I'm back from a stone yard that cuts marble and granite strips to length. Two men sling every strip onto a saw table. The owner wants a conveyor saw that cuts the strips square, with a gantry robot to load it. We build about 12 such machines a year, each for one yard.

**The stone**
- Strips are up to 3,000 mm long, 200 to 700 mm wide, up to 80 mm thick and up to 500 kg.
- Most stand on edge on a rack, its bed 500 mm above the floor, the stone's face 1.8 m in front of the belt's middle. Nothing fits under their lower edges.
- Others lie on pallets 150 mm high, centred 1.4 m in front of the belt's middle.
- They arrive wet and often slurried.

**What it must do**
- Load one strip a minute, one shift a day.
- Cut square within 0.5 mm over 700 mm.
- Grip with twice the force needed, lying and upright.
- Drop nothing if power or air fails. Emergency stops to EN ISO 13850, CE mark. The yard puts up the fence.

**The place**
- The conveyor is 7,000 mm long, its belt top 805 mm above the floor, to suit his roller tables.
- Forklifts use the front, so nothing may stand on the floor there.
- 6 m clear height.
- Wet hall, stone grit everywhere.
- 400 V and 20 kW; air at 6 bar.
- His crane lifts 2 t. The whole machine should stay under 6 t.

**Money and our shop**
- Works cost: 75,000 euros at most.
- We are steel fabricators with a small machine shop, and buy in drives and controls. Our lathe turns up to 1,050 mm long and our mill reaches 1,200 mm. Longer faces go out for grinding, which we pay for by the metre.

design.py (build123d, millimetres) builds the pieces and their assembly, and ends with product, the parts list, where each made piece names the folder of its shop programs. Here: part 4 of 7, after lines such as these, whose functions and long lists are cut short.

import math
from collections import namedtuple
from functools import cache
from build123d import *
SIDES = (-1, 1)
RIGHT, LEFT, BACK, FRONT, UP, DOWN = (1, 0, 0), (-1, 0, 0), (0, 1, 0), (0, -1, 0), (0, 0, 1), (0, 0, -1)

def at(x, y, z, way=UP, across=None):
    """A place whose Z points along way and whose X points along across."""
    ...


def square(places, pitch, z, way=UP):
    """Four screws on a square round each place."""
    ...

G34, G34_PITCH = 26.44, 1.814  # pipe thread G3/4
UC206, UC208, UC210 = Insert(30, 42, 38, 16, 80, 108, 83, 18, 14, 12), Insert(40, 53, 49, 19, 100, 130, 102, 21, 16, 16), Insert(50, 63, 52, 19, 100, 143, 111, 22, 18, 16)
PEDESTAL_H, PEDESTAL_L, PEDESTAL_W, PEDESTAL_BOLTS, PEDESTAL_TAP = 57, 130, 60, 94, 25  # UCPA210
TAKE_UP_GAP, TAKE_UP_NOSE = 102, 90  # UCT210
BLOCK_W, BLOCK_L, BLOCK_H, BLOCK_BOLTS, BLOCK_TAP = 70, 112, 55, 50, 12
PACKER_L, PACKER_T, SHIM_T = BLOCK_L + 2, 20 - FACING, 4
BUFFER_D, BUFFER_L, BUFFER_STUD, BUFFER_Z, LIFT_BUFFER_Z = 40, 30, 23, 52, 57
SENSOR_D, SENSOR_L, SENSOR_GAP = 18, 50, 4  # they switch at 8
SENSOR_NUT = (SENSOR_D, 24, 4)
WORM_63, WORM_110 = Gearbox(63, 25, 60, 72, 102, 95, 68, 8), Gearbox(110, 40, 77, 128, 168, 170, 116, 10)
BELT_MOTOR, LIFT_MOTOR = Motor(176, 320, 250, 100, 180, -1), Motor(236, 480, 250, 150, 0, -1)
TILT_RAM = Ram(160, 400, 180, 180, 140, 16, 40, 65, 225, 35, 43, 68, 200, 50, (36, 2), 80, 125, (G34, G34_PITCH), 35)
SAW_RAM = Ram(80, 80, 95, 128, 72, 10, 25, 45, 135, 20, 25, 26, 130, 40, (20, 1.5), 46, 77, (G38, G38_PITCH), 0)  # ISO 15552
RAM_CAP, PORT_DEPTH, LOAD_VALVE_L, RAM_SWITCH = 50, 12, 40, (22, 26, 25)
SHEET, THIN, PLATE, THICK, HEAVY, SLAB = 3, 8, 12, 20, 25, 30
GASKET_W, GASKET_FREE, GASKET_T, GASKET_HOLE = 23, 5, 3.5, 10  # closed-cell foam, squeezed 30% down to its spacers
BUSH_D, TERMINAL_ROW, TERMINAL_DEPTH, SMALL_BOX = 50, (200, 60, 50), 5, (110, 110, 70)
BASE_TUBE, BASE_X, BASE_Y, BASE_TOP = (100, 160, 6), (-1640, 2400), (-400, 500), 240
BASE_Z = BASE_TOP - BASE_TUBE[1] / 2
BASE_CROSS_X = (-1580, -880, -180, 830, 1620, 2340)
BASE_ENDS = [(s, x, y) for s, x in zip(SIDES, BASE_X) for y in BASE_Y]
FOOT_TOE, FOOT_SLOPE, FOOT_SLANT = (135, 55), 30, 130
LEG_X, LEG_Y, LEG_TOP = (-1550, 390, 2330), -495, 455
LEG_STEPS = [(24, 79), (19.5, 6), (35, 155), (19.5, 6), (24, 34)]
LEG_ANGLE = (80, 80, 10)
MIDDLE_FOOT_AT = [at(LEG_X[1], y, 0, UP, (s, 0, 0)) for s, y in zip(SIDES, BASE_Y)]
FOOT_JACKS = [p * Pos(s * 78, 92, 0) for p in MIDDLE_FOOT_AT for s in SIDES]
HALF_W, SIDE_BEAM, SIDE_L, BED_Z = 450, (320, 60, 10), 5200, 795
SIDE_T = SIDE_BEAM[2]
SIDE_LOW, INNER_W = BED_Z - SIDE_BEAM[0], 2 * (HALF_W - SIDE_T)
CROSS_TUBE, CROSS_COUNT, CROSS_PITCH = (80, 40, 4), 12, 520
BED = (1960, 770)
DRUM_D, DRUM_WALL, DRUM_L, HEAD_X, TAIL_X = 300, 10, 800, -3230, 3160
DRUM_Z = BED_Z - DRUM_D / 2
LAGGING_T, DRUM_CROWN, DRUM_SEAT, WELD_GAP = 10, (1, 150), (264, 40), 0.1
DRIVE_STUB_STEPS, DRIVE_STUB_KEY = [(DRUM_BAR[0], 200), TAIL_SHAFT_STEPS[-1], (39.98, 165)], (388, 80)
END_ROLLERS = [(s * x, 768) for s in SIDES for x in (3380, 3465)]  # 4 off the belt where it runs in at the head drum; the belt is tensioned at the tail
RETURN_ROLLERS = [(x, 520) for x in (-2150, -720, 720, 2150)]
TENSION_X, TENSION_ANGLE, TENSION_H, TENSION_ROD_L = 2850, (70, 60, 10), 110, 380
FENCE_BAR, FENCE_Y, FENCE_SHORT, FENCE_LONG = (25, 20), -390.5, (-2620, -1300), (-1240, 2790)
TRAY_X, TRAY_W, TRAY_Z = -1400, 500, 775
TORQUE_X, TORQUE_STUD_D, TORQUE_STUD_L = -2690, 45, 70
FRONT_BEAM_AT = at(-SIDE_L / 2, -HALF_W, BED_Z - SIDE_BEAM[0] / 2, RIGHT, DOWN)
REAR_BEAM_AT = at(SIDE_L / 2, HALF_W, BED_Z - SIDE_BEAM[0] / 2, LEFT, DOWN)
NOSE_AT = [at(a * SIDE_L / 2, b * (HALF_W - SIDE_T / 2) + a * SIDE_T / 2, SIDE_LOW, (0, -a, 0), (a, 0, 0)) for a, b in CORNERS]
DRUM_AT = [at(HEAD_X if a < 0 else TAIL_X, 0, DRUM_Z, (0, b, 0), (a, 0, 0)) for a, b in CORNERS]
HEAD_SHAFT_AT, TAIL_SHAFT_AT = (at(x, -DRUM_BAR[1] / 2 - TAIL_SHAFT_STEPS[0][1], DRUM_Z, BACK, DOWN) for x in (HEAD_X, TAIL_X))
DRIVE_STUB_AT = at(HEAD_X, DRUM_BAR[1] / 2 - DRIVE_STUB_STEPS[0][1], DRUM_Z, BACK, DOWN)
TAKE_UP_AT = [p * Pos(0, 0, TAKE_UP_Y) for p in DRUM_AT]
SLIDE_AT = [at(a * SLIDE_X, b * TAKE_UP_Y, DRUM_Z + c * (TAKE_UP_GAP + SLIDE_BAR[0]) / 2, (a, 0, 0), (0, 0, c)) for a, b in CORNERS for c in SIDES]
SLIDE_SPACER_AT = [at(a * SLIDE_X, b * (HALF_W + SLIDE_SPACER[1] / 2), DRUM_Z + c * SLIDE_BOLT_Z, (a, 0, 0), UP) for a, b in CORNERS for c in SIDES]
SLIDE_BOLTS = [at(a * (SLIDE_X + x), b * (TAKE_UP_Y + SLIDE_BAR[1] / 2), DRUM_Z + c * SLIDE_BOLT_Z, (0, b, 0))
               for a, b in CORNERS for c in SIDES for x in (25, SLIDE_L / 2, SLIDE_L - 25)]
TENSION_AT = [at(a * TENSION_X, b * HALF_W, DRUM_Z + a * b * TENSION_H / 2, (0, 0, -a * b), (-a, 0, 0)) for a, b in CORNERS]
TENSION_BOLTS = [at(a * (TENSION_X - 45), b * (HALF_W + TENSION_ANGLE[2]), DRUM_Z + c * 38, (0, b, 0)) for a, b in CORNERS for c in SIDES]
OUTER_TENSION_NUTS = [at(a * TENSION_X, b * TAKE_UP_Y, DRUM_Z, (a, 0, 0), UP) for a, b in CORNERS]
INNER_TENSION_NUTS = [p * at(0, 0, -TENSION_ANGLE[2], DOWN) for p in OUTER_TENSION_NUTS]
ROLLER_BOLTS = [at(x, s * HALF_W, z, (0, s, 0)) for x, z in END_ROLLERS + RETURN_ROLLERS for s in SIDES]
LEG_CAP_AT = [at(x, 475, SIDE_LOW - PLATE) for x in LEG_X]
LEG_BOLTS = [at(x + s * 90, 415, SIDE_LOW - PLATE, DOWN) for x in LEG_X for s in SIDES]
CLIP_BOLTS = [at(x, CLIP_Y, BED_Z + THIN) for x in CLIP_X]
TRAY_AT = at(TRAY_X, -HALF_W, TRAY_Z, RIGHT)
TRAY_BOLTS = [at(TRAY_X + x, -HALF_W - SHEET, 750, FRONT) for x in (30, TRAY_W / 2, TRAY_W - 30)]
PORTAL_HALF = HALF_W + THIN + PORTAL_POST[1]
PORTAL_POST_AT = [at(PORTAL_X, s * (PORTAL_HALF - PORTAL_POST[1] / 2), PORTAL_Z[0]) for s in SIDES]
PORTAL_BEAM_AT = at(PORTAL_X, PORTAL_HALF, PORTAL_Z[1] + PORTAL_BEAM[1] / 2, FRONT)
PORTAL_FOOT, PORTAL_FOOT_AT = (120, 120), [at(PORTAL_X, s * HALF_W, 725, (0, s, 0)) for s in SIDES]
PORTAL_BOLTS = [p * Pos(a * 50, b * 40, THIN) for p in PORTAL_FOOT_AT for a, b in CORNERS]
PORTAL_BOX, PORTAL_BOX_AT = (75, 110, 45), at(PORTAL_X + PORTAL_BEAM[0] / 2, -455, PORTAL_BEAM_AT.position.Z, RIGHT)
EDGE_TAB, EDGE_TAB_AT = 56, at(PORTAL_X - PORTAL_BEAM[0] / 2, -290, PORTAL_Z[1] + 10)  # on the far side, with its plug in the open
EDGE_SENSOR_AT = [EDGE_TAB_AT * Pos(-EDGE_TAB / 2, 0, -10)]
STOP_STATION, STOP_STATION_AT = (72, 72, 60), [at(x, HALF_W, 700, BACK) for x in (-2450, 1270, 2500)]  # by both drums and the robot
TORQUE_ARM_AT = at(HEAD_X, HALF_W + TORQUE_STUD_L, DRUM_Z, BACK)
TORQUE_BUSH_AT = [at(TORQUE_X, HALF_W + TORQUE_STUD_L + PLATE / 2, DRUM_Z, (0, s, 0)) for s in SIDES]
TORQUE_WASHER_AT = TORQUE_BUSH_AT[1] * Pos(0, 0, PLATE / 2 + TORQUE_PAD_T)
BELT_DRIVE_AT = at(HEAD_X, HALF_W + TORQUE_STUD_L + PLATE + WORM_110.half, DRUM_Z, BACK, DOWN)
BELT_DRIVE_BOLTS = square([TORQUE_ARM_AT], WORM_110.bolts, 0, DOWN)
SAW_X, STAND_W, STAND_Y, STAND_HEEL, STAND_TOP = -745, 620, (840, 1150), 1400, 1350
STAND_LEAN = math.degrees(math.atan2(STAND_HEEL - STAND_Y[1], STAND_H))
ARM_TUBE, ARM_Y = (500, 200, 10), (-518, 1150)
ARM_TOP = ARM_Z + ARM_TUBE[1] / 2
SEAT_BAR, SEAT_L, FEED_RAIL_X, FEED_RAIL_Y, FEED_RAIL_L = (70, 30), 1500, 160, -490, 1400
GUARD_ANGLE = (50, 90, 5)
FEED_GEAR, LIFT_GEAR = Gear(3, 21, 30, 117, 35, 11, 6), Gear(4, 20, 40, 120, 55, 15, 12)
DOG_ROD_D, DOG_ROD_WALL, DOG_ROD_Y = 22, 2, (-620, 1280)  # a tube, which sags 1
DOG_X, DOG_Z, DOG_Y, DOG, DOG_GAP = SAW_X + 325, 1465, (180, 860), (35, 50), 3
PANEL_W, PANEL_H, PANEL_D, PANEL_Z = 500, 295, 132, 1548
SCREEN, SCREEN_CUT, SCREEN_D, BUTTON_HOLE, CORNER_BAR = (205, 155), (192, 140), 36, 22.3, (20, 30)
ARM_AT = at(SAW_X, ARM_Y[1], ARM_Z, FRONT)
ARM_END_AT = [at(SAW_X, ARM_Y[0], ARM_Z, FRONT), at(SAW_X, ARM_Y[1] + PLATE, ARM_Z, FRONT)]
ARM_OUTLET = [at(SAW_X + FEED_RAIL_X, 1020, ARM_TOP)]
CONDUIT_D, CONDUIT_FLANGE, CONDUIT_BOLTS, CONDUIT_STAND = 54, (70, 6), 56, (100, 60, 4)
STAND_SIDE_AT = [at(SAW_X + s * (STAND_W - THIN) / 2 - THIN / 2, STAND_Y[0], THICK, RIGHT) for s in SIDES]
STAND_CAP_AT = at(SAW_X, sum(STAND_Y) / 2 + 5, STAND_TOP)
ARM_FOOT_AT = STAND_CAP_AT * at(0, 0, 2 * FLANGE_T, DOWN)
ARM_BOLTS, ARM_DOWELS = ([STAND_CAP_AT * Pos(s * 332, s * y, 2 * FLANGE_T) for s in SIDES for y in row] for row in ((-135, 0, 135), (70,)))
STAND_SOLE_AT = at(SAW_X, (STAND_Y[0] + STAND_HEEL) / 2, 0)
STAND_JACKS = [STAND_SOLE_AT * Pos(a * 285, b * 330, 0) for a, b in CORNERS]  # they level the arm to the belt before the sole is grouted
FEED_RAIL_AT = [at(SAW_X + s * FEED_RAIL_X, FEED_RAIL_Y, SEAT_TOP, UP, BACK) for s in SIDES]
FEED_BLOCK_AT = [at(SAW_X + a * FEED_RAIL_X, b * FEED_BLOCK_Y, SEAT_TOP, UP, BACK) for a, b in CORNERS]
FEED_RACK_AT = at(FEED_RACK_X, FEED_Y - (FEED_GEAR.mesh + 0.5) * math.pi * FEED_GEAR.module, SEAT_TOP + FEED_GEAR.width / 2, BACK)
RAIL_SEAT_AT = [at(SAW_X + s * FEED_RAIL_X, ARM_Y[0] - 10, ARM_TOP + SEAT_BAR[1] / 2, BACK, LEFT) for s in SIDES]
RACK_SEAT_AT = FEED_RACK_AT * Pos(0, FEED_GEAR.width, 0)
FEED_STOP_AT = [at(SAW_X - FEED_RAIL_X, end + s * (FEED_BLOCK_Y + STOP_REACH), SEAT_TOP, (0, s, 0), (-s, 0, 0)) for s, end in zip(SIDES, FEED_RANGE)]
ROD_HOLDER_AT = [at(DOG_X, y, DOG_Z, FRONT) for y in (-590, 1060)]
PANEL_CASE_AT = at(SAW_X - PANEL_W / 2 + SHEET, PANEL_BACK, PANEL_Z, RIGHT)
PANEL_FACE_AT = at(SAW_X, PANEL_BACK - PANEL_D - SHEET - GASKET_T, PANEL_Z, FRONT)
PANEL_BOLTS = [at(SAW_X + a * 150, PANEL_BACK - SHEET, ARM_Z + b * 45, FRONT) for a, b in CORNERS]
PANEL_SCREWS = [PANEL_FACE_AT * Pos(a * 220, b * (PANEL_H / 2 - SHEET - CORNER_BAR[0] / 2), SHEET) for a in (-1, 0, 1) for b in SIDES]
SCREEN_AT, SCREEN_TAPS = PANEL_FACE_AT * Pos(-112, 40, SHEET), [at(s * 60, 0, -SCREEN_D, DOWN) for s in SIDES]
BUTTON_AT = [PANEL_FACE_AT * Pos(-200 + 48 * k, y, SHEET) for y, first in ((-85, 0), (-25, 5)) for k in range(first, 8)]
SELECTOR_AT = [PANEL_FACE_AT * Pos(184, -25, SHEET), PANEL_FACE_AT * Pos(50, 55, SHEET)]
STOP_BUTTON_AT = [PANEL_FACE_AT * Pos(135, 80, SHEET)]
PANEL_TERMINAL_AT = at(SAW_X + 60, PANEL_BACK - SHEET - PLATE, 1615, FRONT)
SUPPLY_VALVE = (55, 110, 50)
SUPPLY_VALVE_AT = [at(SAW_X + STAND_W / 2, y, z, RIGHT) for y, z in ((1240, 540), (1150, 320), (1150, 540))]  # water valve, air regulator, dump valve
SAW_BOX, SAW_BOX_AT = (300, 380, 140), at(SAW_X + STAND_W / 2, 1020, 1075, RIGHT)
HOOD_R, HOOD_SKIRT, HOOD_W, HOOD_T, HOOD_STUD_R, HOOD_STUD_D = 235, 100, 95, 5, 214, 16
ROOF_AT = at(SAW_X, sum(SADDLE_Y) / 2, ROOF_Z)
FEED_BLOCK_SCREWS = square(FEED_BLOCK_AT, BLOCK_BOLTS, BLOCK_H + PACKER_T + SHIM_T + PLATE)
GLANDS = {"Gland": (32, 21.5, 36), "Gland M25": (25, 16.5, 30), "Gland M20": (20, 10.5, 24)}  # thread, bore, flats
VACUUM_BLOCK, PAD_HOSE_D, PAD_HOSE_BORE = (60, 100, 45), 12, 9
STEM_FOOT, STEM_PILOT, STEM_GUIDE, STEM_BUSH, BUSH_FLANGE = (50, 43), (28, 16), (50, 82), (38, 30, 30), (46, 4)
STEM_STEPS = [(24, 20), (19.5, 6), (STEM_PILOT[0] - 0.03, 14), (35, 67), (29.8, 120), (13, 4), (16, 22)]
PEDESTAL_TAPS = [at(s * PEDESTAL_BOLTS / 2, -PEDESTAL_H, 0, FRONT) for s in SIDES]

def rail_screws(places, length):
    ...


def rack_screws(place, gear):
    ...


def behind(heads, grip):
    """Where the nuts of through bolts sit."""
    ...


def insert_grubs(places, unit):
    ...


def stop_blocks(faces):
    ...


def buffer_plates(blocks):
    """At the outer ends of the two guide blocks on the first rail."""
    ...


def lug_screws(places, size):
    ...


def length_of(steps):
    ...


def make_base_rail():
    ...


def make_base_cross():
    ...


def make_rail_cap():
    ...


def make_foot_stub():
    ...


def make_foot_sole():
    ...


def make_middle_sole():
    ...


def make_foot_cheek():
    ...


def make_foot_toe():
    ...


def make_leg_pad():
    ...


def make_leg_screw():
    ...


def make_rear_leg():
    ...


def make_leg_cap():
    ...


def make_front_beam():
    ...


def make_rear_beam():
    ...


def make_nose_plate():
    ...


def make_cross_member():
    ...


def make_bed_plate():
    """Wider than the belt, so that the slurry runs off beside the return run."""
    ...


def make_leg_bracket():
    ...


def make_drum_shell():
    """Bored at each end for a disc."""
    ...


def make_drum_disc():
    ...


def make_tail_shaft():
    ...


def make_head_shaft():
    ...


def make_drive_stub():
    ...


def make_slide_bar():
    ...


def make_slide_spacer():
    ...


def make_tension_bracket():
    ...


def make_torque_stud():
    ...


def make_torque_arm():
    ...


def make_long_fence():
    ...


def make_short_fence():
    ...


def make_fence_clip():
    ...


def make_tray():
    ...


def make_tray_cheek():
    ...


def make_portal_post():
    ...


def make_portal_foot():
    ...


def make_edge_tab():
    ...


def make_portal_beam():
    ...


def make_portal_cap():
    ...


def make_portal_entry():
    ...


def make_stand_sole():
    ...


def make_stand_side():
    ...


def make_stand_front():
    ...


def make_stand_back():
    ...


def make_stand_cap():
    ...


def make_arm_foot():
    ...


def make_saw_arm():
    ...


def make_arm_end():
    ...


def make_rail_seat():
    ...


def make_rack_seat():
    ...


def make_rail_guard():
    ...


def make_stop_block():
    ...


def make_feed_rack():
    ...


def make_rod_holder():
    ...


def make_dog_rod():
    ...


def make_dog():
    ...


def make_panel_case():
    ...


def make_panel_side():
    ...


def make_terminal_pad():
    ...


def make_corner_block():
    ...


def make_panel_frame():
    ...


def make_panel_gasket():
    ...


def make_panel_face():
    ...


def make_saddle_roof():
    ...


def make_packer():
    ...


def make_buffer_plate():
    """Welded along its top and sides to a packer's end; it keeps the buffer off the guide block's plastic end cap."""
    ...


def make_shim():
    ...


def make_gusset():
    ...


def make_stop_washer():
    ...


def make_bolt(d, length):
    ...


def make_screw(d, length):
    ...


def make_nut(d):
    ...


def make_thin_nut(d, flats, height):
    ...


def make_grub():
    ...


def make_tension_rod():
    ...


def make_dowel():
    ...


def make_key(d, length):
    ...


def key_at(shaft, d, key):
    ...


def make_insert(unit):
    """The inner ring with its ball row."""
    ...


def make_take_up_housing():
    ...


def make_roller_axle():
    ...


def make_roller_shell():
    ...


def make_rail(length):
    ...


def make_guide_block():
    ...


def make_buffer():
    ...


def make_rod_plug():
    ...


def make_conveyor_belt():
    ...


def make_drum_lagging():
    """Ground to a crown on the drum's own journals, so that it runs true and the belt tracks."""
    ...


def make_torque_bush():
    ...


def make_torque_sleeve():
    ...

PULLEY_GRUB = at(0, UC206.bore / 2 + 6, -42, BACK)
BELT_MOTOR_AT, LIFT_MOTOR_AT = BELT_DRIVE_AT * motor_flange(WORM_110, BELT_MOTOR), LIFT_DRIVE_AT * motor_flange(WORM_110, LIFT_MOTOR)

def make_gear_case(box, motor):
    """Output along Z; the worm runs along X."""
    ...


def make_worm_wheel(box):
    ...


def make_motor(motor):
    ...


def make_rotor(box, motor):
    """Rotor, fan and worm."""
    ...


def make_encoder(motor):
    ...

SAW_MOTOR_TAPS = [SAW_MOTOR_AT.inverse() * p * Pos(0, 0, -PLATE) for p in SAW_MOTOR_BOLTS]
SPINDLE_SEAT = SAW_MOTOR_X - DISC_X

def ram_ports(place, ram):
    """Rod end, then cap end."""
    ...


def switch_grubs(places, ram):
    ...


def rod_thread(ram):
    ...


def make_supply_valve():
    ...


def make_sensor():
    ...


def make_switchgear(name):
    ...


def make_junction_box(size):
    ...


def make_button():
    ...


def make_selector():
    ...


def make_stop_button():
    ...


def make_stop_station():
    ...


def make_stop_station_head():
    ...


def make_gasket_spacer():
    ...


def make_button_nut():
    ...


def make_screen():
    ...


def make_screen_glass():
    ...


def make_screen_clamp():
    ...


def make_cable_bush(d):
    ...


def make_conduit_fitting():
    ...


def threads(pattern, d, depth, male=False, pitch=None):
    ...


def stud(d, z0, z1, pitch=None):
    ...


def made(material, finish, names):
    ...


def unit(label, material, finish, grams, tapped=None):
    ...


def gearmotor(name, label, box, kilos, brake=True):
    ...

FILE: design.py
def bearing_unit(name, label, size, grams, tapped=None, housing="cast iron"):
    return {f"{name} housing": unit(label, housing, "#3c4752 paint", 0.8 * grams, tapped),
            f"{name} insert": unit(label, "bearing steel", "bright steel", 0.2 * grams, threads(insert_grubs([Pos()], size), 6, 6))}


def air_cylinder(name, ram, bar, grams):
    (d, pitch), (shoulder, tip), (port, port_pitch) = ram.thread, rod_thread(ram), ram.port
    label = f"ISO 15552 tie-rod air cylinder {ram.bore} x {ram.stroke}, {round(bar * math.pi * ram.bore ** 2 / 40)} N at {bar} bar, cushioned, with two reed switches"
    return {f"{name} barrel": unit(label, "aluminium", "anodised aluminium", 0.65 * grams,
                                   threads(square([Pos()], ram.bolts, 0), ram.screw, 24) + threads(ram_ports(Pos(), ram), port, PORT_DEPTH + 2, pitch=port_pitch)),
            f"{name} switch": unit(label, "aluminium", "black anodised aluminium", 35, threads(switch_grubs([Pos()], ram), 6, 6)),
            f"{name} load valve": unit(f"pilot-operated check valve with flow control, to 10 bar, for the port of a {ram.bore} cylinder", "brass", "nickel", round(8 * port), stud(port, -PORT_DEPTH, 0, port_pitch)),
            f"{name} rod": unit(label, "chromed steel C45", "chrome", 0.35 * grams, stud(d, shoulder, tip, pitch)),
            f"{name} rod eye": unit(f"rod end bearing ISO 8139, bore {ram.pin}, M{d} x {pitch}", "steel", ZINC, 0.1 * grams,
                                    threads([at(0, 0, ram.reach - ram.shank, DOWN)], d, tip + 4 - ram.reach + ram.shank, pitch=pitch)),
            f"{name} rod nut": unit(f"piston rod lock nut M{d} x {pitch}", "steel", ZINC, 0.008 * grams, threads([Pos(0, 0, d / 2)], d, d / 2, pitch=pitch))}


def gland(name):
    thread = GLANDS[name][0]
    return {name: unit(f"cable gland M{thread} x 1.5", "PA6", "black plastic", thread, stud(thread, -14, 0, 1.5)),
            f"{name} nut": unit(f"gland lock nut M{thread} x 1.5", "PA6", "black plastic", thread / 4, threads([Pos(0, 0, 7)], thread, 7, pitch=1.5))}


WHITE, RED, GREY, ZINC = "#d2d2cd paint", "#d8231a paint", "#b9bdc9 paint", "zinc steel"
S235, S355, C45, ALLOY, STAINLESS = "mild steel S235", "structural steel S355", "steel C45", "alloy steel 42CrMo4", "stainless steel 304"
CHAIN = "energy chain 150 x 100, pitch 125, bend radius 200, with end brackets; 24 links for the travel, 23 for the lift"
SAW_MOTOR = "low-profile saw motor 11 kW, 400 V, 2100 rpm on an inverter, IP55, labyrinth seal"
TOUCH_PANEL = "touch panel 7 inch, 24 V 8 W, with its clamp"
STATION = "emergency stop station IP66, 40 mm head, 2 NC, 24 V"
ROLLER_TAPS = threads([at(0, 0, s * INNER_W / 2, (0, 0, s)) for s in SIDES], 10, 20)
BUTTON_THREAD = stud(22, -18, 0, 1.5)
PIECES = {
    **made(S235, WHITE, "Base rail, Base cross, Rail cap, Foot stub, Foot sole, Middle sole, Foot cheek, Foot toe, Leg pad, Rear leg, Leg cap, "
                        "Front beam, Rear beam, Nose plate, Cross member, Bed plate, Leg bracket, Torque stud, Torque arm, "
                        "Stand sole, Stand side, Stand front, Stand back, Stand cap, Arm foot, Saw arm, Arm end, Rail seat, Rack seat, Stop block, Rod holder, "
                        "Post sole, Post, Post tie, Flare plate, Flare cover, Rear brace, Post cap, Girder foot, Gusset, Cable duct, Duct top, Floor duct, Pump shelf, "
                        "Girder, Diaphragm, Beam end, Idler ear, Drive deck, Gearbox ear, Bearing ear, Chain tray, Chain anchor, "
                        "Sleeve, Carriage web, Carriage cheek, Deck, Deck gusset, Side gusset, Front bearing plate, Rear bearing plate, "
                        "Guide cover, Push lug, Clamp seat, Striker, Switch arm, Chain arm, Tow plate"),
    **made(S235, RED, "Tray, Tray cheek, Portal post, Portal foot, Edge tab, Portal beam, Portal cap, Portal entry, Rail guard, Panel case, Panel side, Panel frame, Terminal pad, Right cheek, Left cheek, Saddle roof, Saddle brow, Brow boss, "
                      "Saddle tie, Conduit stand, Ram lug, Sensor tab, Feed plate, Rocker plate, Rocker rib, Hood bracket, Rocker lug, Saw trunnion, "
                      "Hood back, Hood rim, Hood stud, Hood cover, Flap strip, Column foot, Column cap, Rack strip, Rack pad, Rail pad, Lift stop, Ram bridge, Ram arm, Tilt trunnion, "
                      "Yoke, Yoke rib, Rib end, Yoke ear, Tilt crank, Stem guide, Guide tie, Stem seat, Stem foot, Gripper bar, Bar cap, Pad boss, Touch flag"),
    **made(S355, RED, "Column, Bearing stop"),
    **made(S235, GREY, "Cabinet body, Cabinet end, Gland plate, Cabinet frame, Rain hood, Cabinet door, Door stile, Door rail, Corner block, Cabinet lug, Chassis spacer, Drum shell, Drum disc, Long fence, Short fence, Fence clip"),
    **made(S235, ZINC, "Slide bar, Slide spacer, Tension bracket, Packer, Shim, End washer, Stop washer, Eye spacer, Keeper, Chassis plate"),
    **made(S235, "#dcdce0 paint", "Panel face"),
    **made(S235, "black paint", "Dog"),
    **made(S355, WHITE, "Track"),
    **made(C45, WHITE, "Wheel"),
    **made(S355, GREY, "Head shaft, Drive stub, Tail shaft"),
    **made(C45, ZINC, "Leg screw, Wheel axle, Wheel spacer, Idler shaft, Drive shaft, Trunnion pin, Rocker shaft, Tilt eye pin, Saw eye pin, Inner flange, Outer flange"),
    **made(ALLOY, ZINC, "Lift shaft"),
    **made(C45, "oiled steel", "Feed rack, Lift rack, Lift pinion"),
    **made(ALLOY, "oiled steel", "Feed pinion, Wrist shaft"),
    **made(ALLOY, "chrome", "Stem, Tilt pin"),
    **made(S355, ZINC, "Buffer plate"),
    **made(STAINLESS, "stainless steel", "Stem spring, Dog rod"),
    **made("rubber", "#e6e0e0 rubber", "Splash flap"),
    **made("foam", "black rubber", "Panel gasket, Door gasket"),
    **gearmotor("Belt", "worm gearbox 110, 100:1, with motor 1.5 kW 400 V on a 250 flange, and encoder", WORM_110, (42, 15), brake=False),
    **gearmotor("Lift", "worm gearbox 110, 40:1, with motor 3 kW 400 V, spring brake 40 N m and encoder", WORM_110, (42, 32)),
    **gearmotor("Travel", "worm gearbox 63, 30:1, with motor IEC 80 0.75 kW 400 V, spring brake 8 N m and encoder", WORM_63, (7, 10)),
    **gearmotor("Feed", "worm gearbox 63, 40:1, with motor IEC 80 0.55 kW 400 V and encoder", WORM_63, (7, 9), brake=False),
    **bearing_unit("Takeup", "take-up bearing unit UCT210, shaft 50", UC210, 2500, threads([at(-TAKE_UP_NOSE, 0, 0, LEFT)], 16, 28)),
    **bearing_unit("Pulley bearing", "square flange bearing unit UCF206, shaft 30", UC206, 1100),
    **bearing_unit("Lift bearing", "square flange bearing unit UCF208, shaft 40", UC208, 1900),
    **bearing_unit("Pillow", "pillow block bearing unit UCP206 with cast steel housing, shaft 30", UC206, 1300, housing="cast steel"),
    **bearing_unit("Pedestal", "tapped-base pillow block bearing unit UCPA210 with cast steel housing, shaft 50, static rating 23.2 kN", UC210, 2800, threads(PEDESTAL_TAPS, 16, PEDESTAL_TAP), "cast steel"),
    **air_cylinder("Tilt", TILT_RAM, 10, 20000),
    **air_cylinder("Saw", SAW_RAM, 6, 4000),
    "Conveyor belt": unit("conveyor belt 750 x 10, three plies, bare fabric underside for a slider bed, spliced in place", "rubber", "#38383c rubber", 124000),
    "Drum lagging": unit("diamond-grooved rubber lagging 10 thick, bonded on a 280 x 800 drum", "rubber", "black rubber", 8200),
    "Torque bush": unit("flanged rubber bush 22 x 30, flange 45 x 6", "rubber", "black rubber", 12),
    "Torque sleeve": unit("spacer sleeve 16.5 x 22 x 24", "steel", ZINC, 31),
    "Travel belt": unit("toothed belt 50 AT10, steel cords", "TPU", "white rubber", 2100),
    "Belt clamp": unit("clamp plate for toothed belt 50 AT10", "aluminium", "aluminium", 1100),
    "Pulley": unit("toothed pulley AT10, 40 teeth, bore 30 with keyway", "aluminium", "black anodised aluminium", 2200, threads([PULLEY_GRUB * Pos(0, 0, 7)], 6, 13)),
    "End roller axle": unit("conveyor roller 60 x 870, polyurethane coated, with ball bearings", "steel", ZINC, 2300, ROLLER_TAPS),
    "End roller shell": unit("conveyor roller 60 x 870, polyurethane coated, with ball bearings", "steel", "#dcc032 plastic", 3000),
    "Return roller axle": unit("conveyor roller 60 x 870, galvanised, with ball bearings", "steel", ZINC, 2300, ROLLER_TAPS),
    "Return roller shell": unit("conveyor roller 60 x 870, galvanised, with ball bearings", "steel", ZINC, 3700),
    "Lift rail": unit("profile rail 35, 1910 long, with two carriages of 49.5 kN", "bearing steel", "ground steel", 12000),
    "Lift block": unit("profile rail 35, 1910 long, with two carriages of 49.5 kN", "bearing steel", "ground steel", 1450, threads(square([Pos()], BLOCK_BOLTS, BLOCK_H), 8, BLOCK_TAP)),
    "Feed rail": unit("profile rail 35, 1400 long, with two carriages of 49.5 kN", "bearing steel", "ground steel", 8850),
    "Feed block": unit("profile rail 35, 1400 long, with two carriages of 49.5 kN", "bearing steel", "ground steel", 1450, threads(square([Pos()], BLOCK_BOLTS, BLOCK_H), 8, BLOCK_TAP)),
    "Wheel outer ring": unit("ball bearing 6205-2RS, 25 x 52 x 15", "bearing steel", "bright steel", 88),
    "Wheel inner ring": unit("ball bearing 6205-2RS, 25 x 52 x 15", "bearing steel", "bright steel", 40),
    "Cam stud": unit("stud-type track roller bearing 72 x 50, M20", "bearing steel", "blackened steel", 780, stud(20, -38, -8)),
    "Cam roller": unit("stud-type track roller bearing 72 x 50, M20", "bearing steel", "blackened steel", 1180),
    "Buffer": unit("rubber buffer 40 x 30 with M8 stud", "rubber", "black rubber", 70, stud(8, -BUFFER_STUD, 0)),
    "Rod plug": unit("ribbed plug for a 22 x 2 tube", "LDPE", "grey plastic", 3),
    "Small key": unit("parallel key DIN 6885 A 8x7x50", C45, "steel", 21),
    "Short key": unit("parallel key DIN 6885 A 12x8x50", C45, "steel", 36),
    "Long key": unit("parallel key DIN 6885 A 12x8x80", C45, "steel", 58),
    "Trunnion bush": unit("sintered bronze bush 20 x 26 x 20", "sintered bronze", "bronze", 29),
    "Stem bush": unit("flanged sintered bronze bush 30 x 38 x 30, flange 46 x 4", "sintered bronze", "bronze", 100),
    "Tilt bush": unit("wrapped steel bush with PTFE lining 30 x 34 x 20", "steel", "bronze", 30),
    "Saw motor": unit(SAW_MOTOR, "aluminium", "#24243a paint", 54000, threads(SAW_MOTOR_TAPS, 12, 25)),
    "Spindle": unit(SAW_MOTOR, "alloy steel", "steel", 26000, stud(24, SPINDLE_SEAT + 11, SPINDLE_SEAT + 50)),
    "Spindle bearing": unit(SAW_MOTOR, "bearing steel", "bright steel", 470),
    "Disc": unit("segmented diamond disc 400 x 3, bore 40", "alloy steel", "bright steel", 2900),
    "Nozzle": unit("brass water nozzle M10 with hose tail", "brass", "brass", 30, stud(10, -20, 0)),
    "Water valve": unit("solenoid water valve G3/4 with flow switch, 24 V 8 W", "brass", "brass", 950),
    "Water manifold": unit("water manifold with three hose tails", "brass", "nickel", 330),
    "Air regulator": unit("filter regulator G1/2 with lockable shut-off", "aluminium", "aluminium", 700),
    "Suction pad": unit("oval suction pad 280 x 180 for wet stone, treaded, on an aluminium back, with touch valve and 12 mm elbow", "rubber NBR", "#26262e rubber", 1800),
    "Pad seal": unit("bonded seal M10", "steel", ZINC, 1),
    "Vacuum manifold": unit("vacuum manifold G3/4 with strainer and eight 12 mm push-in outlets", "aluminium", "#55585e paint", 700,
                            threads([Pos(0, 0, VACUUM_BLOCK[2])], G34, 15, pitch=G34_PITCH)),
    "Vacuum valve": unit("bistable 3/2 vacuum valve G3/4, 24 V 5 W, with vacuum switch", "aluminium", "#55585e paint", 800, stud(G34, -13, 0, G34_PITCH)),
    "Vacuum tank": unit("vacuum tank 20 l with water trap, float shut-off, check valve and gauge", "steel", "#a9a9b0 paint", 16000),
    "Vacuum pump": unit("vane vacuum pump 40 m3/h, 1.1 kW 400 V", "cast iron", "grey paint", 38000),
    "Air booster": unit("air-driven pressure booster with filter, lockable shut-off and regulator, 6 bar to 10 bar, G1/2", "aluminium", "anodised aluminium", 3900),
    "Air receiver": unit("air receiver 20 l, 11 bar, with relief valve, gauge and drain", "steel", "#a9a9b0 paint", 11000),
    "Dump valve": unit("monitored safety exhaust valve G1/2 to 10 bar, with soft start and pressure switch, 24 V 4 W", "aluminium", "aluminium", 900),
    "Tilt throttle": unit("one-way flow control valve G3/4, male to female, meter-in, to 10 bar", "brass", "nickel", 220,
                          stud(G34, -PORT_DEPTH, 0, G34_PITCH) + threads([Pos(0, 0, TILT_RAM.throttle)], G34, PORT_DEPTH + 2, pitch=G34_PITCH)),
    "Air valve": unit("5/3 air valve to 10 bar, centre vented, on a sub-base, 24 V 3 W", "aluminium", "aluminium", 600),
    "Chain end": unit(CHAIN, "PA6-GF30", "#22222a plastic", 400),
    "Chain link": unit(CHAIN, "PA6-GF30", "#22222a plastic", 600),
    "Chain pin": unit(CHAIN, "PA6-GF30", "yellow plastic", 15),
    "Limit sensor": unit("inductive proximity sensor M18 x 1, 24 V, M12 plug", "brass", "nickel", 70, stud(SENSOR_D, 0, SENSOR_L - 8, 1)),
    "Sensor nut": unit("lock nut M18 x 1", "brass", "nickel", 8, threads([Pos(0, 0, SENSOR_NUT[2])], SENSOR_D, SENSOR_NUT[2], pitch=1)),
    "Edge sensor": unit("photoelectric sensor M18 x 1, 24 V, M12 plug", "brass", "nickel", 70, stud(SENSOR_D, 0, SENSOR_L - 8, 1)),
    "Saw junction box": unit("junction box IP66 300 x 380 x 140 with terminals and glands", "PC", "#c3c9cb plastic", 2600),
    "Wrist junction box": unit("junction box IP66 165 x 125 x 75 with terminals and glands", "PC", "#c3c6cb plastic", 450),
    "Portal junction box": unit("junction box IP66 75 x 110 x 45 with terminals and glands", "PC", "#c3c6cb plastic", 160),
    "Small junction box": unit("junction box IP66 110 x 110 x 70 with terminals and glands", "aluminium", RED, 600),
    "Screen": unit(TOUCH_PANEL, "PC-ABS", "#4a4a58 plastic", 600, threads(SCREEN_TAPS, 5, 12)),
    "Screen glass": unit(TOUCH_PANEL, "glass", "#dccfd0 plastic", 40),
    "Screen clamp": unit(TOUCH_PANEL, "steel", ZINC, 250),
    "Push button": unit("push button 22 mm, 1 NO, 24 V", "PA6", "#2fa765 plastic", 30, BUTTON_THREAD),
    "Selector": unit("selector switch 22 mm, 24 V", "PA6", "black plastic", 35, BUTTON_THREAD),
    "Stop button": unit("emergency stop button 22 mm, 40 mm head, 2 NC", "PA6", "red plastic", 55, BUTTON_THREAD),
    "Stop station": unit(STATION, "PC", "yellow plastic", 150),
    "Stop station head": unit(STATION, "PA6", "red plastic", 40),
    "Isolator": unit("three-pole main switch 40 A 400 V, 22 mm centre fixing", "PA6", "grey plastic", 200, stud(22, -SHEET, 10, 1.5)),
    "Isolator knob": unit("lockable knob with sealing ring, M22 x 1.5", "PA6", "red plastic", 50, threads([Pos(0, 0, 11)], 22, 11, pitch=1.5)),
    "Earth lug": unit("crimp ring lug M6, 10 mm2", "copper", "tin", 4),
    "Gasket spacer": unit("spacer sleeve 6.4 x 10 x 3.5", "steel", ZINC, 1),
    "Button nut": unit("fixing ring M22 x 1.5", "PA6", "grey plastic", 4, threads([Pos(0, 0, 6)], 22, 6, pitch=1.5)),
    **gland("Gland"), **gland("Gland M25"), **gland("Gland M20"),
    "Conduit fitting": unit("flanged fitting for 54 mm corrugated conduit", "PA6", "black plastic", 90),
    "Frame hinge": unit("weld-on lift-off hinge 16 x 80, pin half", "steel", GREY, 85),
    "Door hinge": unit("weld-on lift-off hinge 16 x 80, socket half", "steel", GREY, 60),
    "Cable bush": unit("push-in cable grommet for a 50 mm hole", "rubber", "black rubber", 8),
    "Chain bush": unit("push-in cable grommet for a 70 mm hole", "rubber", "black rubber", 12),
    "Filter fan": unit("cabinet filter fan 230 m3/h, 24 V 26 W, cut-out 223", "ABS V0", "light grey plastic", 1400),
    "Exit filter": unit("cabinet exit filter, cut-out 223", "ABS V0", "light grey plastic", 550),
    "Spindle inverter": unit("frequency inverter 11 kW 400 V 25 A, safe torque off, brake chopper", "PC-ABS V0", "dark grey plastic", 4800),
    "Lift inverter": unit("frequency inverter 4 kW 400 V 9 A, safe torque off, brake output and resistor", "PC-ABS V0", "dark grey plastic", 2000),
    "Axis inverter": unit("frequency inverter 1.5 kW 400 V 4.1 A, safe torque off, brake output", "PC-ABS V0", "dark grey plastic", 1300),
    "Controller": unit("PLC 24 V, 48 inputs, 16 outputs, 4 encoder counters", "PC-ABS V0", "grey plastic", 750),
    "Power supply": unit("power supply 400 V to 24 V 10 A", "aluminium", "aluminium", 900),
    "Safety relay": unit("two-channel safety relay 24 V, with instant and delayed contacts", "PC-ABS V0", "yellow plastic", 300),
    "Contactor": unit("contactor 50 A 400 V, coil 24 V", "PA6-GF30 V0", "grey plastic", 850),
    "Breaker bank": unit("circuit breakers 400 V: 40 A for the drives, 6 A for the power supply, and a 3 A pump starter, on a busbar", "PA6-GF30 V0", "white plastic", 2000),
    "Branch breakers": unit("five three-pole circuit breakers 400 V: 32 A, 16 A and three of 10 A, on a busbar", "PA6-GF30 V0", "white plastic", 1800),
    "Brake resistor": unit("aluminium-housed brake resistor 47 ohm, 200 W", "aluminium", "aluminium", 500),
    "Signal terminals": unit("row of 100 terminals 2.5 mm2 with screen clamps", "PA6 V0", "grey plastic", 1000),
    "Terminal row": unit("terminal row 400 V with earth terminals", "PA6 V0", "grey plastic", 500),
}
PIECES["Leg screw"]["threads"] = stud(24, 0, LEG_STEPS[0][1]) + stud(24, length_of(LEG_STEPS[:-1]), length_of(LEG_STEPS))
PIECES["Leg pad"]["threads"] = threads([Pos(0, 0, HEAVY)], 24, HEAVY)
PIECES["Stem"]["threads"] = stud(24, 0, STEM_STEPS[0][1]) + stud(16, length_of(STEM_STEPS[:-1]), length_of(STEM_STEPS))
PIECES["Stem foot"]["threads"] = threads([at(0, 0, 0, DOWN)], 24, STEM_FOOT[1] - STEM_PILOT[1])

# ---- Book-keeping of copies. A tag is a piece's name, and after a slash where it is used.
Copy = namedtuple("Copy", "name body place shape")
COPIES, BOXES = {}, {}


def fit(tag, part, places, body="frame"):
    """Copies of a piece; a # in the body's name gives each copy a body of its own."""
    piece, places = tag.partition("/")[0], places if isinstance(places, list) else [places]
    before = sum(len(found) for other, found in COPIES.items() if other.partition("/")[0] == piece)
    PIECES.setdefault(piece, {"bought": part.label})
    COPIES[tag] = [Copy(f"{piece}-{before + k}", body.replace("#", str(k)), p, p * part) for k, p in enumerate(places, 1)]
    for copy in COPIES[tag]:
        box = copy.shape.bounding_box(optimal=False)
        BOXES[copy.name] = [box.min, box.max]
    return [copy.shape for copy in COPIES[tag]]


def copies(*tags):
    """'Post' is every post, 'Post:2' the second, 'Gusset:1-16' a run."""
    found = []
    for tag in tags:
        tag, _, run = tag.partition(":")
        first, _, last = run.partition("-")
        found += COPIES[tag][int(first) - 1:int(last or first)] if run else COPIES[tag]
    return found


def names(*tags):
    return [copy.name for copy in copies(*tags)]


def touch(a, b):
    (a0, a1), (b0, b1) = BOXES[a.name], BOXES[b.name]
    return max(*(a0 - b1), *(b0 - a1)) < 0.3 and a.shape.distance_to(b.shape) < 0.3


def extent(copy):
    low, high = BOXES[copy.name]
    return (high - low).length


def joined(how, tag, *others):
    """A join between each copy and each of the others that it touches."""
    return [[*(copy.name for copy in sorted((a, b), key=extent)), how] for a in copies(tag) for b in copies(*others) if touch(a, b)]


def step(what, way, measured):
    """It comes from way, over its own length, or along a list of moves."""
    if isinstance(way, list):
        return {"put": what, "path": way}
    along = [corner.dot(Vector(way)) for name in measured for corner in BOXES[name]]
    return {"put": what, "from": way, "travel": round(max(along) - min(along) + 28)}


def put(way, *tags):
    return [step([name], way, [name]) for name in names(*tags)]


def put_unit(way, *tags):
    return [step(names(*tags), way, names(*tags))]


def axis_of(place):
    return tuple(round(v, 6) + 0.0 for v in Plane(place).z_dir)


def insert(*tags):
    """Screws, nuts and the like, each along its own axis."""
    steps = []
    for tag in tags:
        ways = {}
        for copy in copies(tag):
            ways.setdefault(axis_of(copy.place), []).append(copy.name)
        steps += [step(found, way, found[:1]) for way, found in ways.items()]
    return steps


def run_on(tag, length=60):
    """Nuts that run along a thread that stands out."""
    return [step([copy.name], [Vector(axis_of(copy.place)) * length], []) for copy in copies(tag)]


def bolt_rail(screws, blocks, shift):
    """The screws in the open first; then the blocks are pushed along, off the others."""
    under = [screw.name for screw in copies(screws) if any((screw.place.position - block.place.position).length < BLOCK_L / 2 + 15 for block in copies(blocks))]
    way = axis_of(copies(screws)[0].place)
    return [step([name for name in names(screws) if name not in under], way, under[:1]), {**step(under, way, under[:1]), "aside": {name: shift for name in names(blocks)}}]


def group(name, way, *steps):
    steps = sum(steps, [])
    BOXES["@" + name] = [corner for inner in steps for member in inner.get("put", []) for corner in BOXES[member]]
    return [{"group": name, "steps": steps}, step(["@" + name], way, ["@" + name])]


def drive_parts(name):
    return [tag for part in ("gear case", "worm wheel", "motor", "rotor", "brake", "encoder") if (tag := f"{name} {part}") in COPIES]


def hinge(name, on, place, moves=None, **more):
    return {"name": name, "type": "hinge", "on": on, "moves": moves or name, "at": place.position, "axis": axis_of(place), **more}


def slide(name, on, moves, place, travel, **more):
    return {**hinge(name, on, place, moves), "type": "slide", "range": travel, **more}


def out(body, place):
    return body, place.position, axis_of(place)


def into(body, place):
    return out(body, place * at(0, 0, 0, DOWN))


def plug(sensor):
    return sensor * Pos(0, 0, SENSOR_L)


def cable(d, finish, *points):
    return {"d": d, "finish": finish, "through": points}


if __name__ == "__main__":
    assembly = Compound(children=[
        # Base
        *fit("Base rail", make_base_rail(), [at(BASE_X[0], y, BASE_Z, RIGHT) for y in BASE_Y]),  # Base rail
        *fit("Base cross", make_base_cross(), [at(x, BASE_Y[1] - BASE_TUBE[0] / 2, BASE_Z, FRONT) for x in BASE_CROSS_X]),  # Base cross
        *fit("Rail cap", make_rail_cap(), [at(x, y, BASE_Z, (s, 0, 0), (0, s, 0)) for s, x, y in BASE_ENDS]),  # Rail cap
        *fit("Foot stub", make_foot_stub(), [at(x, y, PLATE, UP, BACK) for x in (BASE_X[0] + 80, LEG_X[1], BASE_X[1] - 80) for y in BASE_Y]),  # Foot stub
        *fit("Foot sole", make_foot_sole(), [at(x, y, PLATE * (s * y > 0), DOWN if s * y > 0 else UP, (s, 0, 0)) for s, x, y in BASE_ENDS]),  # Foot sole
        *fit("Middle sole", make_middle_sole(), MIDDLE_FOOT_AT),  # Middle sole
        *fit("Gusset/foot", make_gusset(), [p * at(s * 42 - THIN / 2, BASE_TUBE[0] / 2, PLATE, RIGHT) for p in MIDDLE_FOOT_AT for s in SIDES]),  # Gusset
        *fit("Bolt M16x35/foot", make_bolt(16, 35), [p * Pos(0, 0, 35) for p in FOOT_JACKS]),  # Bolt M16x35
        *fit("Nut M16/foot", make_nut(16), [p * Pos(0, 0, PLATE) for p in FOOT_JACKS]),  # Nut M16
        *fit("Foot cheek", make_foot_cheek(), [at(x, y + b * (BASE_TUBE[0] + THIN) / 2 + s * THIN / 2, 0, (0, -s, 0), (s, 0, 0)) for s, x, y in BASE_ENDS for b in SIDES]),  # Foot cheek
        *fit("Foot toe", make_foot_toe(), [at(x + s * FOOT_TOE[0], y, FOOT_TOE[1], UP, (s, 0, 0)) * Rot(0, -90 - FOOT_SLOPE, 0) for s, x, y in BASE_ENDS]),  # Foot toe
        *fit("Leg pad", make_leg_pad(), [at(x, LEG_Y, BASE_TOP) for x in LEG_X]),  # Leg pad
        *fit("Leg screw", make_leg_screw(), [at(x, LEG_Y, LEG_TOP - length_of(LEG_STEPS[:3])) for x in LEG_X]),  # Leg screw
        *fit("Nut M24/lock", make_nut(24), [at(x, LEG_Y, BASE_TOP, DOWN) for x in LEG_X]),  # Nut M24
        *fit("Nut M24/leg", make_nut(24), [at(x, LEG_Y, LEG_TOP + LEG_ANGLE[2]) for x in LEG_X]),  # Nut M24
        *fit("Rear leg", make_rear_leg(), [at(x, BASE_Y[1], BASE_TOP, UP, BACK) for x in LEG_X]),  # Rear leg
        *fit("Leg cap", make_leg_cap(), LEG_CAP_AT),  # Leg cap
        *fit("Bolt M10x25/leg", make_bolt(10, 25), LEG_BOLTS),  # Bolt M10x25
        # Conveyor
        *fit("Front beam", make_front_beam(), FRONT_BEAM_AT),  # Front beam
        *fit("Rear beam", make_rear_beam(), REAR_BEAM_AT),  # Rear beam
        *fit("Nose plate", make_nose_plate(), NOSE_AT),  # Nose plate
        *fit("Cross member", make_cross_member(), [at((k - (CROSS_COUNT - 1) / 2) * CROSS_PITCH, INNER_W / 2, BED_Z - SIDE_T - CROSS_TUBE[1] / 2, FRONT) for k in range(CROSS_COUNT)]),  # Cross member
        *fit("Bed plate", make_bed_plate(), [at(k * BED[0], 0, BED_Z - SIDE_T) for k in (-1, 0, 1)]),  # Bed plate
        *fit("Leg bracket", make_leg_bracket(), [at(x, -HALF_W, LEG_TOP, LEFT, FRONT) for x in LEG_X]),  # Leg bracket
        *fit("Torque stud", make_torque_stud(), at(TORQUE_X, HALF_W, DRUM_Z, BACK)),  # Torque stud
        *fit("Slide spacer", make_slide_spacer(), SLIDE_SPACER_AT),  # Slide spacer
        *fit("Slide bar", make_slide_bar(), SLIDE_AT),  # Slide bar
        *fit("Bolt M10x45/slide", make_bolt(10, 45), SLIDE_BOLTS),  # Bolt M10x45
        *fit("Tension bracket", make_tension_bracket(), TENSION_AT),  # Tension bracket
        *fit("Bolt M10x20/tension", make_bolt(10, 20), TENSION_BOLTS),  # Bolt M10x20
        *fit("Takeup housing", make_take_up_housing(), TAKE_UP_AT),  # Takeup housing
        *fit("Tension rod", make_tension_rod(), [p * at(25 - TAKE_UP_NOSE - TENSION_ROD_L, 0, 0, LEFT) for p in TAKE_UP_AT]),  # Tension rod
        *fit("Nut M16/outer", make_nut(16), OUTER_TENSION_NUTS),  # Nut M16
        *fit("Nut M16/inner", make_nut(16), INNER_TENSION_NUTS),  # Nut M16
        *fit("Nut M16/lock", make_nut(16), [p * at(-TAKE_UP_NOSE, 0, 0, LEFT) for p in TAKE_UP_AT]),  # Nut M16
        *fit("Drum shell", make_drum_shell(), [at(x, DRUM_L / 2, DRUM_Z, FRONT) for x in (HEAD_X, TAIL_X)], "drum #"),  # Drum shell
        *fit("Drum lagging", make_drum_lagging(), [at(x, DRUM_L / 2, DRUM_Z, FRONT) for x in (HEAD_X, TAIL_X)], "drum #"),  # Drum lagging
        *fit("Drum disc/head", make_drum_disc(), [p * Pos(0, 0, DRUM_L / 2 - DRUM_SEAT[1]) for p in DRUM_AT[:2]], "drum 1"),  # Drum disc
        *fit("Drum disc/tail", make_drum_disc(), [p * Pos(0, 0, DRUM_L / 2 - DRUM_SEAT[1]) for p in DRUM_AT[2:]], "drum 2"),  # Drum disc
        *fit("Tail shaft", make_tail_shaft(), TAIL_SHAFT_AT, "drum 2"),  # Tail shaft
        *fit("Head shaft", make_head_shaft(), HEAD_SHAFT_AT, "drum 1"),  # Head shaft
        *fit("Drive stub", make_drive_stub(), DRIVE_STUB_AT, "drum 1"),  # Drive stub
        *fit("Long key/drum", make_key(40, 80), key_at(DRIVE_STUB_AT, 40, DRIVE_STUB_KEY), "drum 1"),  # Long key
        *fit("Takeup insert/head", make_insert(UC210), TAKE_UP_AT[:2], "drum 1"),  # Takeup insert
        *fit("Takeup insert/tail", make_insert(UC210), TAKE_UP_AT[2:], "drum 2"),  # Takeup insert
        *fit("Grub/head", make_grub(), insert_grubs(TAKE_UP_AT[:2], UC210), "drum 1"),  # Grub
        *fit("Grub/tail", make_grub(), insert_grubs(TAKE_UP_AT[2:], UC210), "drum 2"),  # Grub
        *fit("Conveyor belt", make_conveyor_belt(), at(0, 0, DRUM_Z, FRONT)),  # Conveyor belt
        *fit("End roller axle", make_roller_axle(), [at(x, 0, z, BACK) for x, z in END_ROLLERS]),  # End roller axle
        *fit("End roller shell", make_roller_shell(), [at(x, 0, z, BACK) for x, z in END_ROLLERS], "end roller #"),  # End roller shell
        *fit("Return roller axle", make_roller_axle(), [at(x, 0, z, BACK) for x, z in RETURN_ROLLERS]),  # Return roller axle
        *fit("Return roller shell", make_roller_shell(), [at(x, 0, z, BACK) for x, z in RETURN_ROLLERS], "return roller #"),  # Return roller shell
        *fit("Bolt M10x25/roller", make_bolt(10, 25), ROLLER_BOLTS),  # Bolt M10x25
        *fit("Torque arm", make_torque_arm(), TORQUE_ARM_AT),  # Torque arm
        *fit("Torque bush", make_torque_bush(), TORQUE_BUSH_AT),  # Torque bush
        *fit("Torque sleeve", make_torque_sleeve(), TORQUE_WASHER_AT),  # Torque sleeve
        *fit("Stop washer/torque", make_stop_washer(), TORQUE_WASHER_AT),  # Stop washer
        *fit("Bolt M16x55", make_bolt(16, 55), TORQUE_WASHER_AT * Pos(0, 0, HOOD_T)),  # Bolt M16x55
        *fit("Bolt M10x25/belt drive", make_bolt(10, 25), BELT_DRIVE_BOLTS),  # Bolt M10x25
        *fit("Belt gear case", make_gear_case(WORM_110, BELT_MOTOR), BELT_DRIVE_AT),  # Belt gear case
        *fit("Belt worm wheel", make_worm_wheel(WORM_110), BELT_DRIVE_AT, "drum 1"),  # Belt worm wheel
        *fit("Belt motor", make_motor(BELT_MOTOR), BELT_MOTOR_AT),  # Belt motor
        *fit("Belt rotor", make_rotor(WORM_110, BELT_MOTOR), BELT_MOTOR_AT, "belt rotor"),  # Belt rotor
        *fit("Belt encoder", make_encoder(BELT_MOTOR), BELT_MOTOR_AT),  # Belt encoder
        *fit("Long fence", make_long_fence(), at(FENCE_LONG[0], FENCE_Y, BED_Z + FENCE_BAR[1] / 2, RIGHT)),  # Long fence
        *fit("Short fence", make_short_fence(), at(FENCE_SHORT[0], FENCE_Y, BED_Z + FENCE_BAR[1] / 2, RIGHT)),  # Short fence
        *fit("Fence clip", make_fence_clip(), [p * Pos(0, 0, -THIN) for p in CLIP_BOLTS]),  # Fence clip
        *fit("Bolt M10x20/fence", make_bolt(10, 20), CLIP_BOLTS),  # Bolt M10x20
        *fit("Tray", make_tray(), TRAY_AT),  # Tray
        *fit("Tray cheek", make_tray_cheek(), [TRAY_AT * Pos(0, 0, z) for z in (-SHEET, TRAY_W)]),  # Tray cheek
        *fit("Bolt M10x16/tray", make_bolt(10, 16), TRAY_BOLTS),  # Bolt M10x16
        *fit("Portal post", make_portal_post(), PORTAL_POST_AT),  # Portal post
        *fit("Portal beam", make_portal_beam(), PORTAL_BEAM_AT),  # Portal beam

        *fit("Portal cap", make_portal_cap(), PORTAL_BEAM_AT * Pos(0, 0, 2 * PORTAL_HALF)),  # Portal cap
        *fit("Portal entry", make_portal_entry(), PORTAL_BEAM_AT * Pos(0, 0, -SHEET)),  # Portal entry
        *fit("Cable bush/portal", make_cable_bush(BUSH_D), behind([PORTAL_BEAM_AT], SHEET)),  # Cable bush
        *fit("Portal foot", make_portal_foot(), PORTAL_FOOT_AT),  # Portal foot
        *fit("Screw M8x20/portal", make_screw(8, 20), PORTAL_BOLTS),  # Screw M8x20
        *fit("Portal junction box", make_junction_box(PORTAL_BOX), PORTAL_BOX_AT),  # Portal junction box
        *fit("Screw M5x12/portal", make_screw(5, 12), lug_screws([PORTAL_BOX_AT], PORTAL_BOX)),  # Screw M5x12
        *fit("Edge tab", make_edge_tab(), EDGE_TAB_AT),  # Edge tab
        *fit("Edge sensor", make_sensor(), EDGE_SENSOR_AT),  # Edge sensor
        *fit("Sensor nut/edge", make_thin_nut(*SENSOR_NUT), EDGE_TAB_AT * Pos(-EDGE_TAB / 2, 0, THIN)),  # Sensor nut
        *fit("Stop station", make_stop_station(), STOP_STATION_AT),  # Stop station
        *fit("Stop station head", make_stop_station_head(), [p * Pos(0, 0, STOP_STATION[2]) for p in STOP_STATION_AT]),  # Stop station head
        *fit("Screw M5x12/stop", make_screw(5, 12), lug_screws(STOP_STATION_AT, STOP_STATION)),  # Screw M5x12
        # Saw stand and operator panel
        *fit("Stand sole", make_stand_sole(), STAND_SOLE_AT),  # Stand sole
        *fit("Bolt M20x60", make_bolt(20, 60), [p * Pos(0, 0, 60) for p in STAND_JACKS]),  # Bolt M20x60
        *fit("Nut M20", make_nut(20), [p * Pos(0, 0, THICK) for p in STAND_JACKS]),  # Nut M20
        *fit("Stand side", make_stand_side(), STAND_SIDE_AT),  # Stand side
        *fit("Stand front", make_stand_front(), at(SAW_X, STAND_Y[0] + THIN, THICK, FRONT)),  # Stand front
        *fit("Stand back", make_stand_back(), at(SAW_X, STAND_HEEL, THICK, FRONT) * Rot(STAND_LEAN, 0, 0)),  # Stand back
        *fit("Stand cap", make_stand_cap(), STAND_CAP_AT),  # Stand cap
        *fit("Arm foot", make_arm_foot(), ARM_FOOT_AT),  # Arm foot
        *fit("Bolt M16x40/arm", make_bolt(16, 40), ARM_BOLTS),  # Bolt M16x40
        *fit("Dowel", make_dowel(), behind(ARM_DOWELS, 0)),  # Dowel
        *fit("Saw arm", make_saw_arm(), ARM_AT),  # Saw arm
        *fit("Arm end", make_arm_end(), ARM_END_AT),  # Arm end
        *fit("Rail seat", make_rail_seat(), RAIL_SEAT_AT),  # Rail seat
        *fit("Rack seat", make_rack_seat(), RACK_SEAT_AT),  # Rack seat
        *fit("Rail guard", make_rail_guard(), [at(SAW_X + s * (ARM_TUBE[0] / 2 + GUARD_ANGLE[2]), y, ARM_TOP + 60, (0, -s, 0), (-s, 0, 0)) for s, y in zip(SIDES, ARM_Y)]),  # Rail guard
        *fit("Stop block/feed", make_stop_block(), stop_blocks(FEED_STOP_AT)),  # Stop block
        *fit("Buffer/feed", make_buffer(), [p * at(0, BUFFER_Z, 0, DOWN) for p in FEED_STOP_AT]),  # Buffer
        *fit("Feed rail", make_rail(FEED_RAIL_L), FEED_RAIL_AT),  # Feed rail
        *fit("Screw M8x30/feed", make_screw(8, 30), rail_screws(FEED_RAIL_AT, FEED_RAIL_L)),  # Screw M8x30
        *fit("Feed rack", make_feed_rack(), FEED_RACK_AT),  # Feed rack
        *fit("Screw M8x45/rack", make_screw(8, 45), rack_screws(FEED_RACK_AT, FEED_GEAR)),  # Screw M8x45
        *fit("Rod holder", make_rod_holder(), ROD_HOLDER_AT),  # Rod holder
        *fit("Dog rod", make_dog_rod(), at(DOG_X, DOG_ROD_Y[0], DOG_Z, BACK)),  # Dog rod
        *fit("Rod plug", make_rod_plug(), [at(DOG_X, y, DOG_Z, (0, s, 0)) for s, y in zip(SIDES, DOG_ROD_Y)]),  # Rod plug
        *fit("Dog", make_dog(), [at(DOG_X, y - DOG[1] / 2, DOG_Z, BACK) for y in DOG_Y]),  # Dog
        *fit("Grub/rod", make_grub(), [p * at(0, DOG_ROD_D / 2 + 6, PLATE / 2, BACK) for p in ROD_HOLDER_AT] + [at(DOG_X + DOG_ROD_D / 2 + 6, y, DOG_Z, RIGHT) for y in DOG_Y]),  # Grub
        *fit("Panel case", make_panel_case(), PANEL_CASE_AT),  # Panel case
        *fit("Panel side", make_panel_side(), [PANEL_CASE_AT * Pos(0, 0, z) for z in (-SHEET, PANEL_W - 2 * SHEET)]),  # Panel side
        *fit("Corner block/panel", make_corner_block(), [p * Pos(0, 0, -2 * SHEET - GASKET_T - CORNER_BAR[1]) for p in PANEL_SCREWS]),  # Corner block
        *fit("Screw M8x16/panel", make_screw(8, 16), PANEL_BOLTS),  # Screw M8x16
        *fit("Terminal pad", make_terminal_pad(), PANEL_TERMINAL_AT * Pos(0, 0, -PLATE)),  # Terminal pad
        *fit("Terminal row/panel", make_switchgear("Terminal row"), PANEL_TERMINAL_AT),  # Terminal row
        *fit("Screw M5x12/panel", make_screw(5, 12), lug_screws([PANEL_TERMINAL_AT], TERMINAL_ROW)),  # Screw M5x12
        *fit("Cable bush/arm", make_cable_bush(BUSH_D), [ARM_END_AT[0] * Pos(0, 0, PLATE + SHEET), ARM_END_AT[1] * at(0, 0, 0, DOWN)]),  # Cable bush
        *fit("Conduit fitting/arm", make_conduit_fitting(), ARM_OUTLET),  # Conduit fitting
        *fit("Screw M5x16/conduit", make_screw(5, 16), square(ARM_OUTLET, CONDUIT_BOLTS, CONDUIT_FLANGE[1])),  # Screw M5x16
        *fit("Panel frame", make_panel_frame(), PANEL_FACE_AT * Pos(0, 0, -GASKET_T - SHEET)),  # Panel frame
        *fit("Panel gasket", make_panel_gasket(), PANEL_FACE_AT * Pos(0, 0, -GASKET_FREE)),  # Panel gasket
        *fit("Gasket spacer/panel", make_gasket_spacer(), [p * Pos(0, 0, -SHEET - GASKET_T) for p in PANEL_SCREWS]),  # Gasket spacer
        *fit("Panel face", make_panel_face(), PANEL_FACE_AT),  # Panel face
        *fit("Screw M6x20/panel", make_screw(6, 20), PANEL_SCREWS),  # Screw M6x20
        *fit("Screen", make_screen(), SCREEN_AT),  # Screen
        *fit("Screen glass", make_screen_glass(), SCREEN_AT * Pos(0, 0, 5.5)),  # Screen glass
        *fit("Screen clamp", make_screen_clamp(), SCREEN_AT),  # Screen clamp
        *fit("Screw M5x12/screen", make_screw(5, 12), [SCREEN_AT * p * Pos(0, 0, SHEET) for p in SCREEN_TAPS]),  # Screw M5x12
        *fit("Push button", make_button(), BUTTON_AT),  # Push button
        *fit("Selector", make_selector(), SELECTOR_AT),  # Selector
        *fit("Stop button", make_stop_button(), STOP_BUTTON_AT),  # Stop button
        *fit("Button nut/panel", make_button_nut(), [p * at(0, 0, -SHEET, DOWN) for p in BUTTON_AT + SELECTOR_AT + STOP_BUTTON_AT]),  # Button nut
        *fit("Saw junction box", make_junction_box(SAW_BOX), SAW_BOX_AT),  # Saw junction box
        *fit("Screw M5x12/saw box", make_screw(5, 12), lug_screws([SAW_BOX_AT], SAW_BOX)),  # Screw M5x12
        *fit("Water valve", make_supply_valve(), SUPPLY_VALVE_AT[0]),  # Water valve
        *fit("Air regulator", make_supply_valve(), SUPPLY_VALVE_AT[1]),  # Air regulator
        *fit("Dump valve/saw", make_supply_valve(), SUPPLY_VALVE_AT[2]),  # Dump valve
        *fit("Screw M5x12/supply", make_screw(5, 12), lug_screws(SUPPLY_VALVE_AT, SUPPLY_VALVE)),  # Screw M5x12
        # Saddle
        *fit("Feed block", make_guide_block(), FEED_BLOCK_AT, "saddle"),  # Feed block
        *fit("Packer/feed", make_packer(), [p * at(0, 0, BLOCK_H, RIGHT) for p in FEED_BLOCK_AT], "saddle"),  # Packer
        *fit("Buffer plate/feed", make_buffer_plate(), buffer_plates(FEED_BLOCK_AT), "saddle"),  # Buffer plate
        *fit("Shim/feed", make_shim(), [p * Pos(0, 0, BLOCK_H + PACKER_T) for p in FEED_BLOCK_AT], "saddle"),  # Shim
        *fit("Screw M8x45/feed", make_screw(8, 45), FEED_BLOCK_SCREWS, "saddle"),  # Screw M8x45
        *fit("Saddle roof", make_saddle_roof(), ROOF_AT, "saddle"),  # Saddle roof
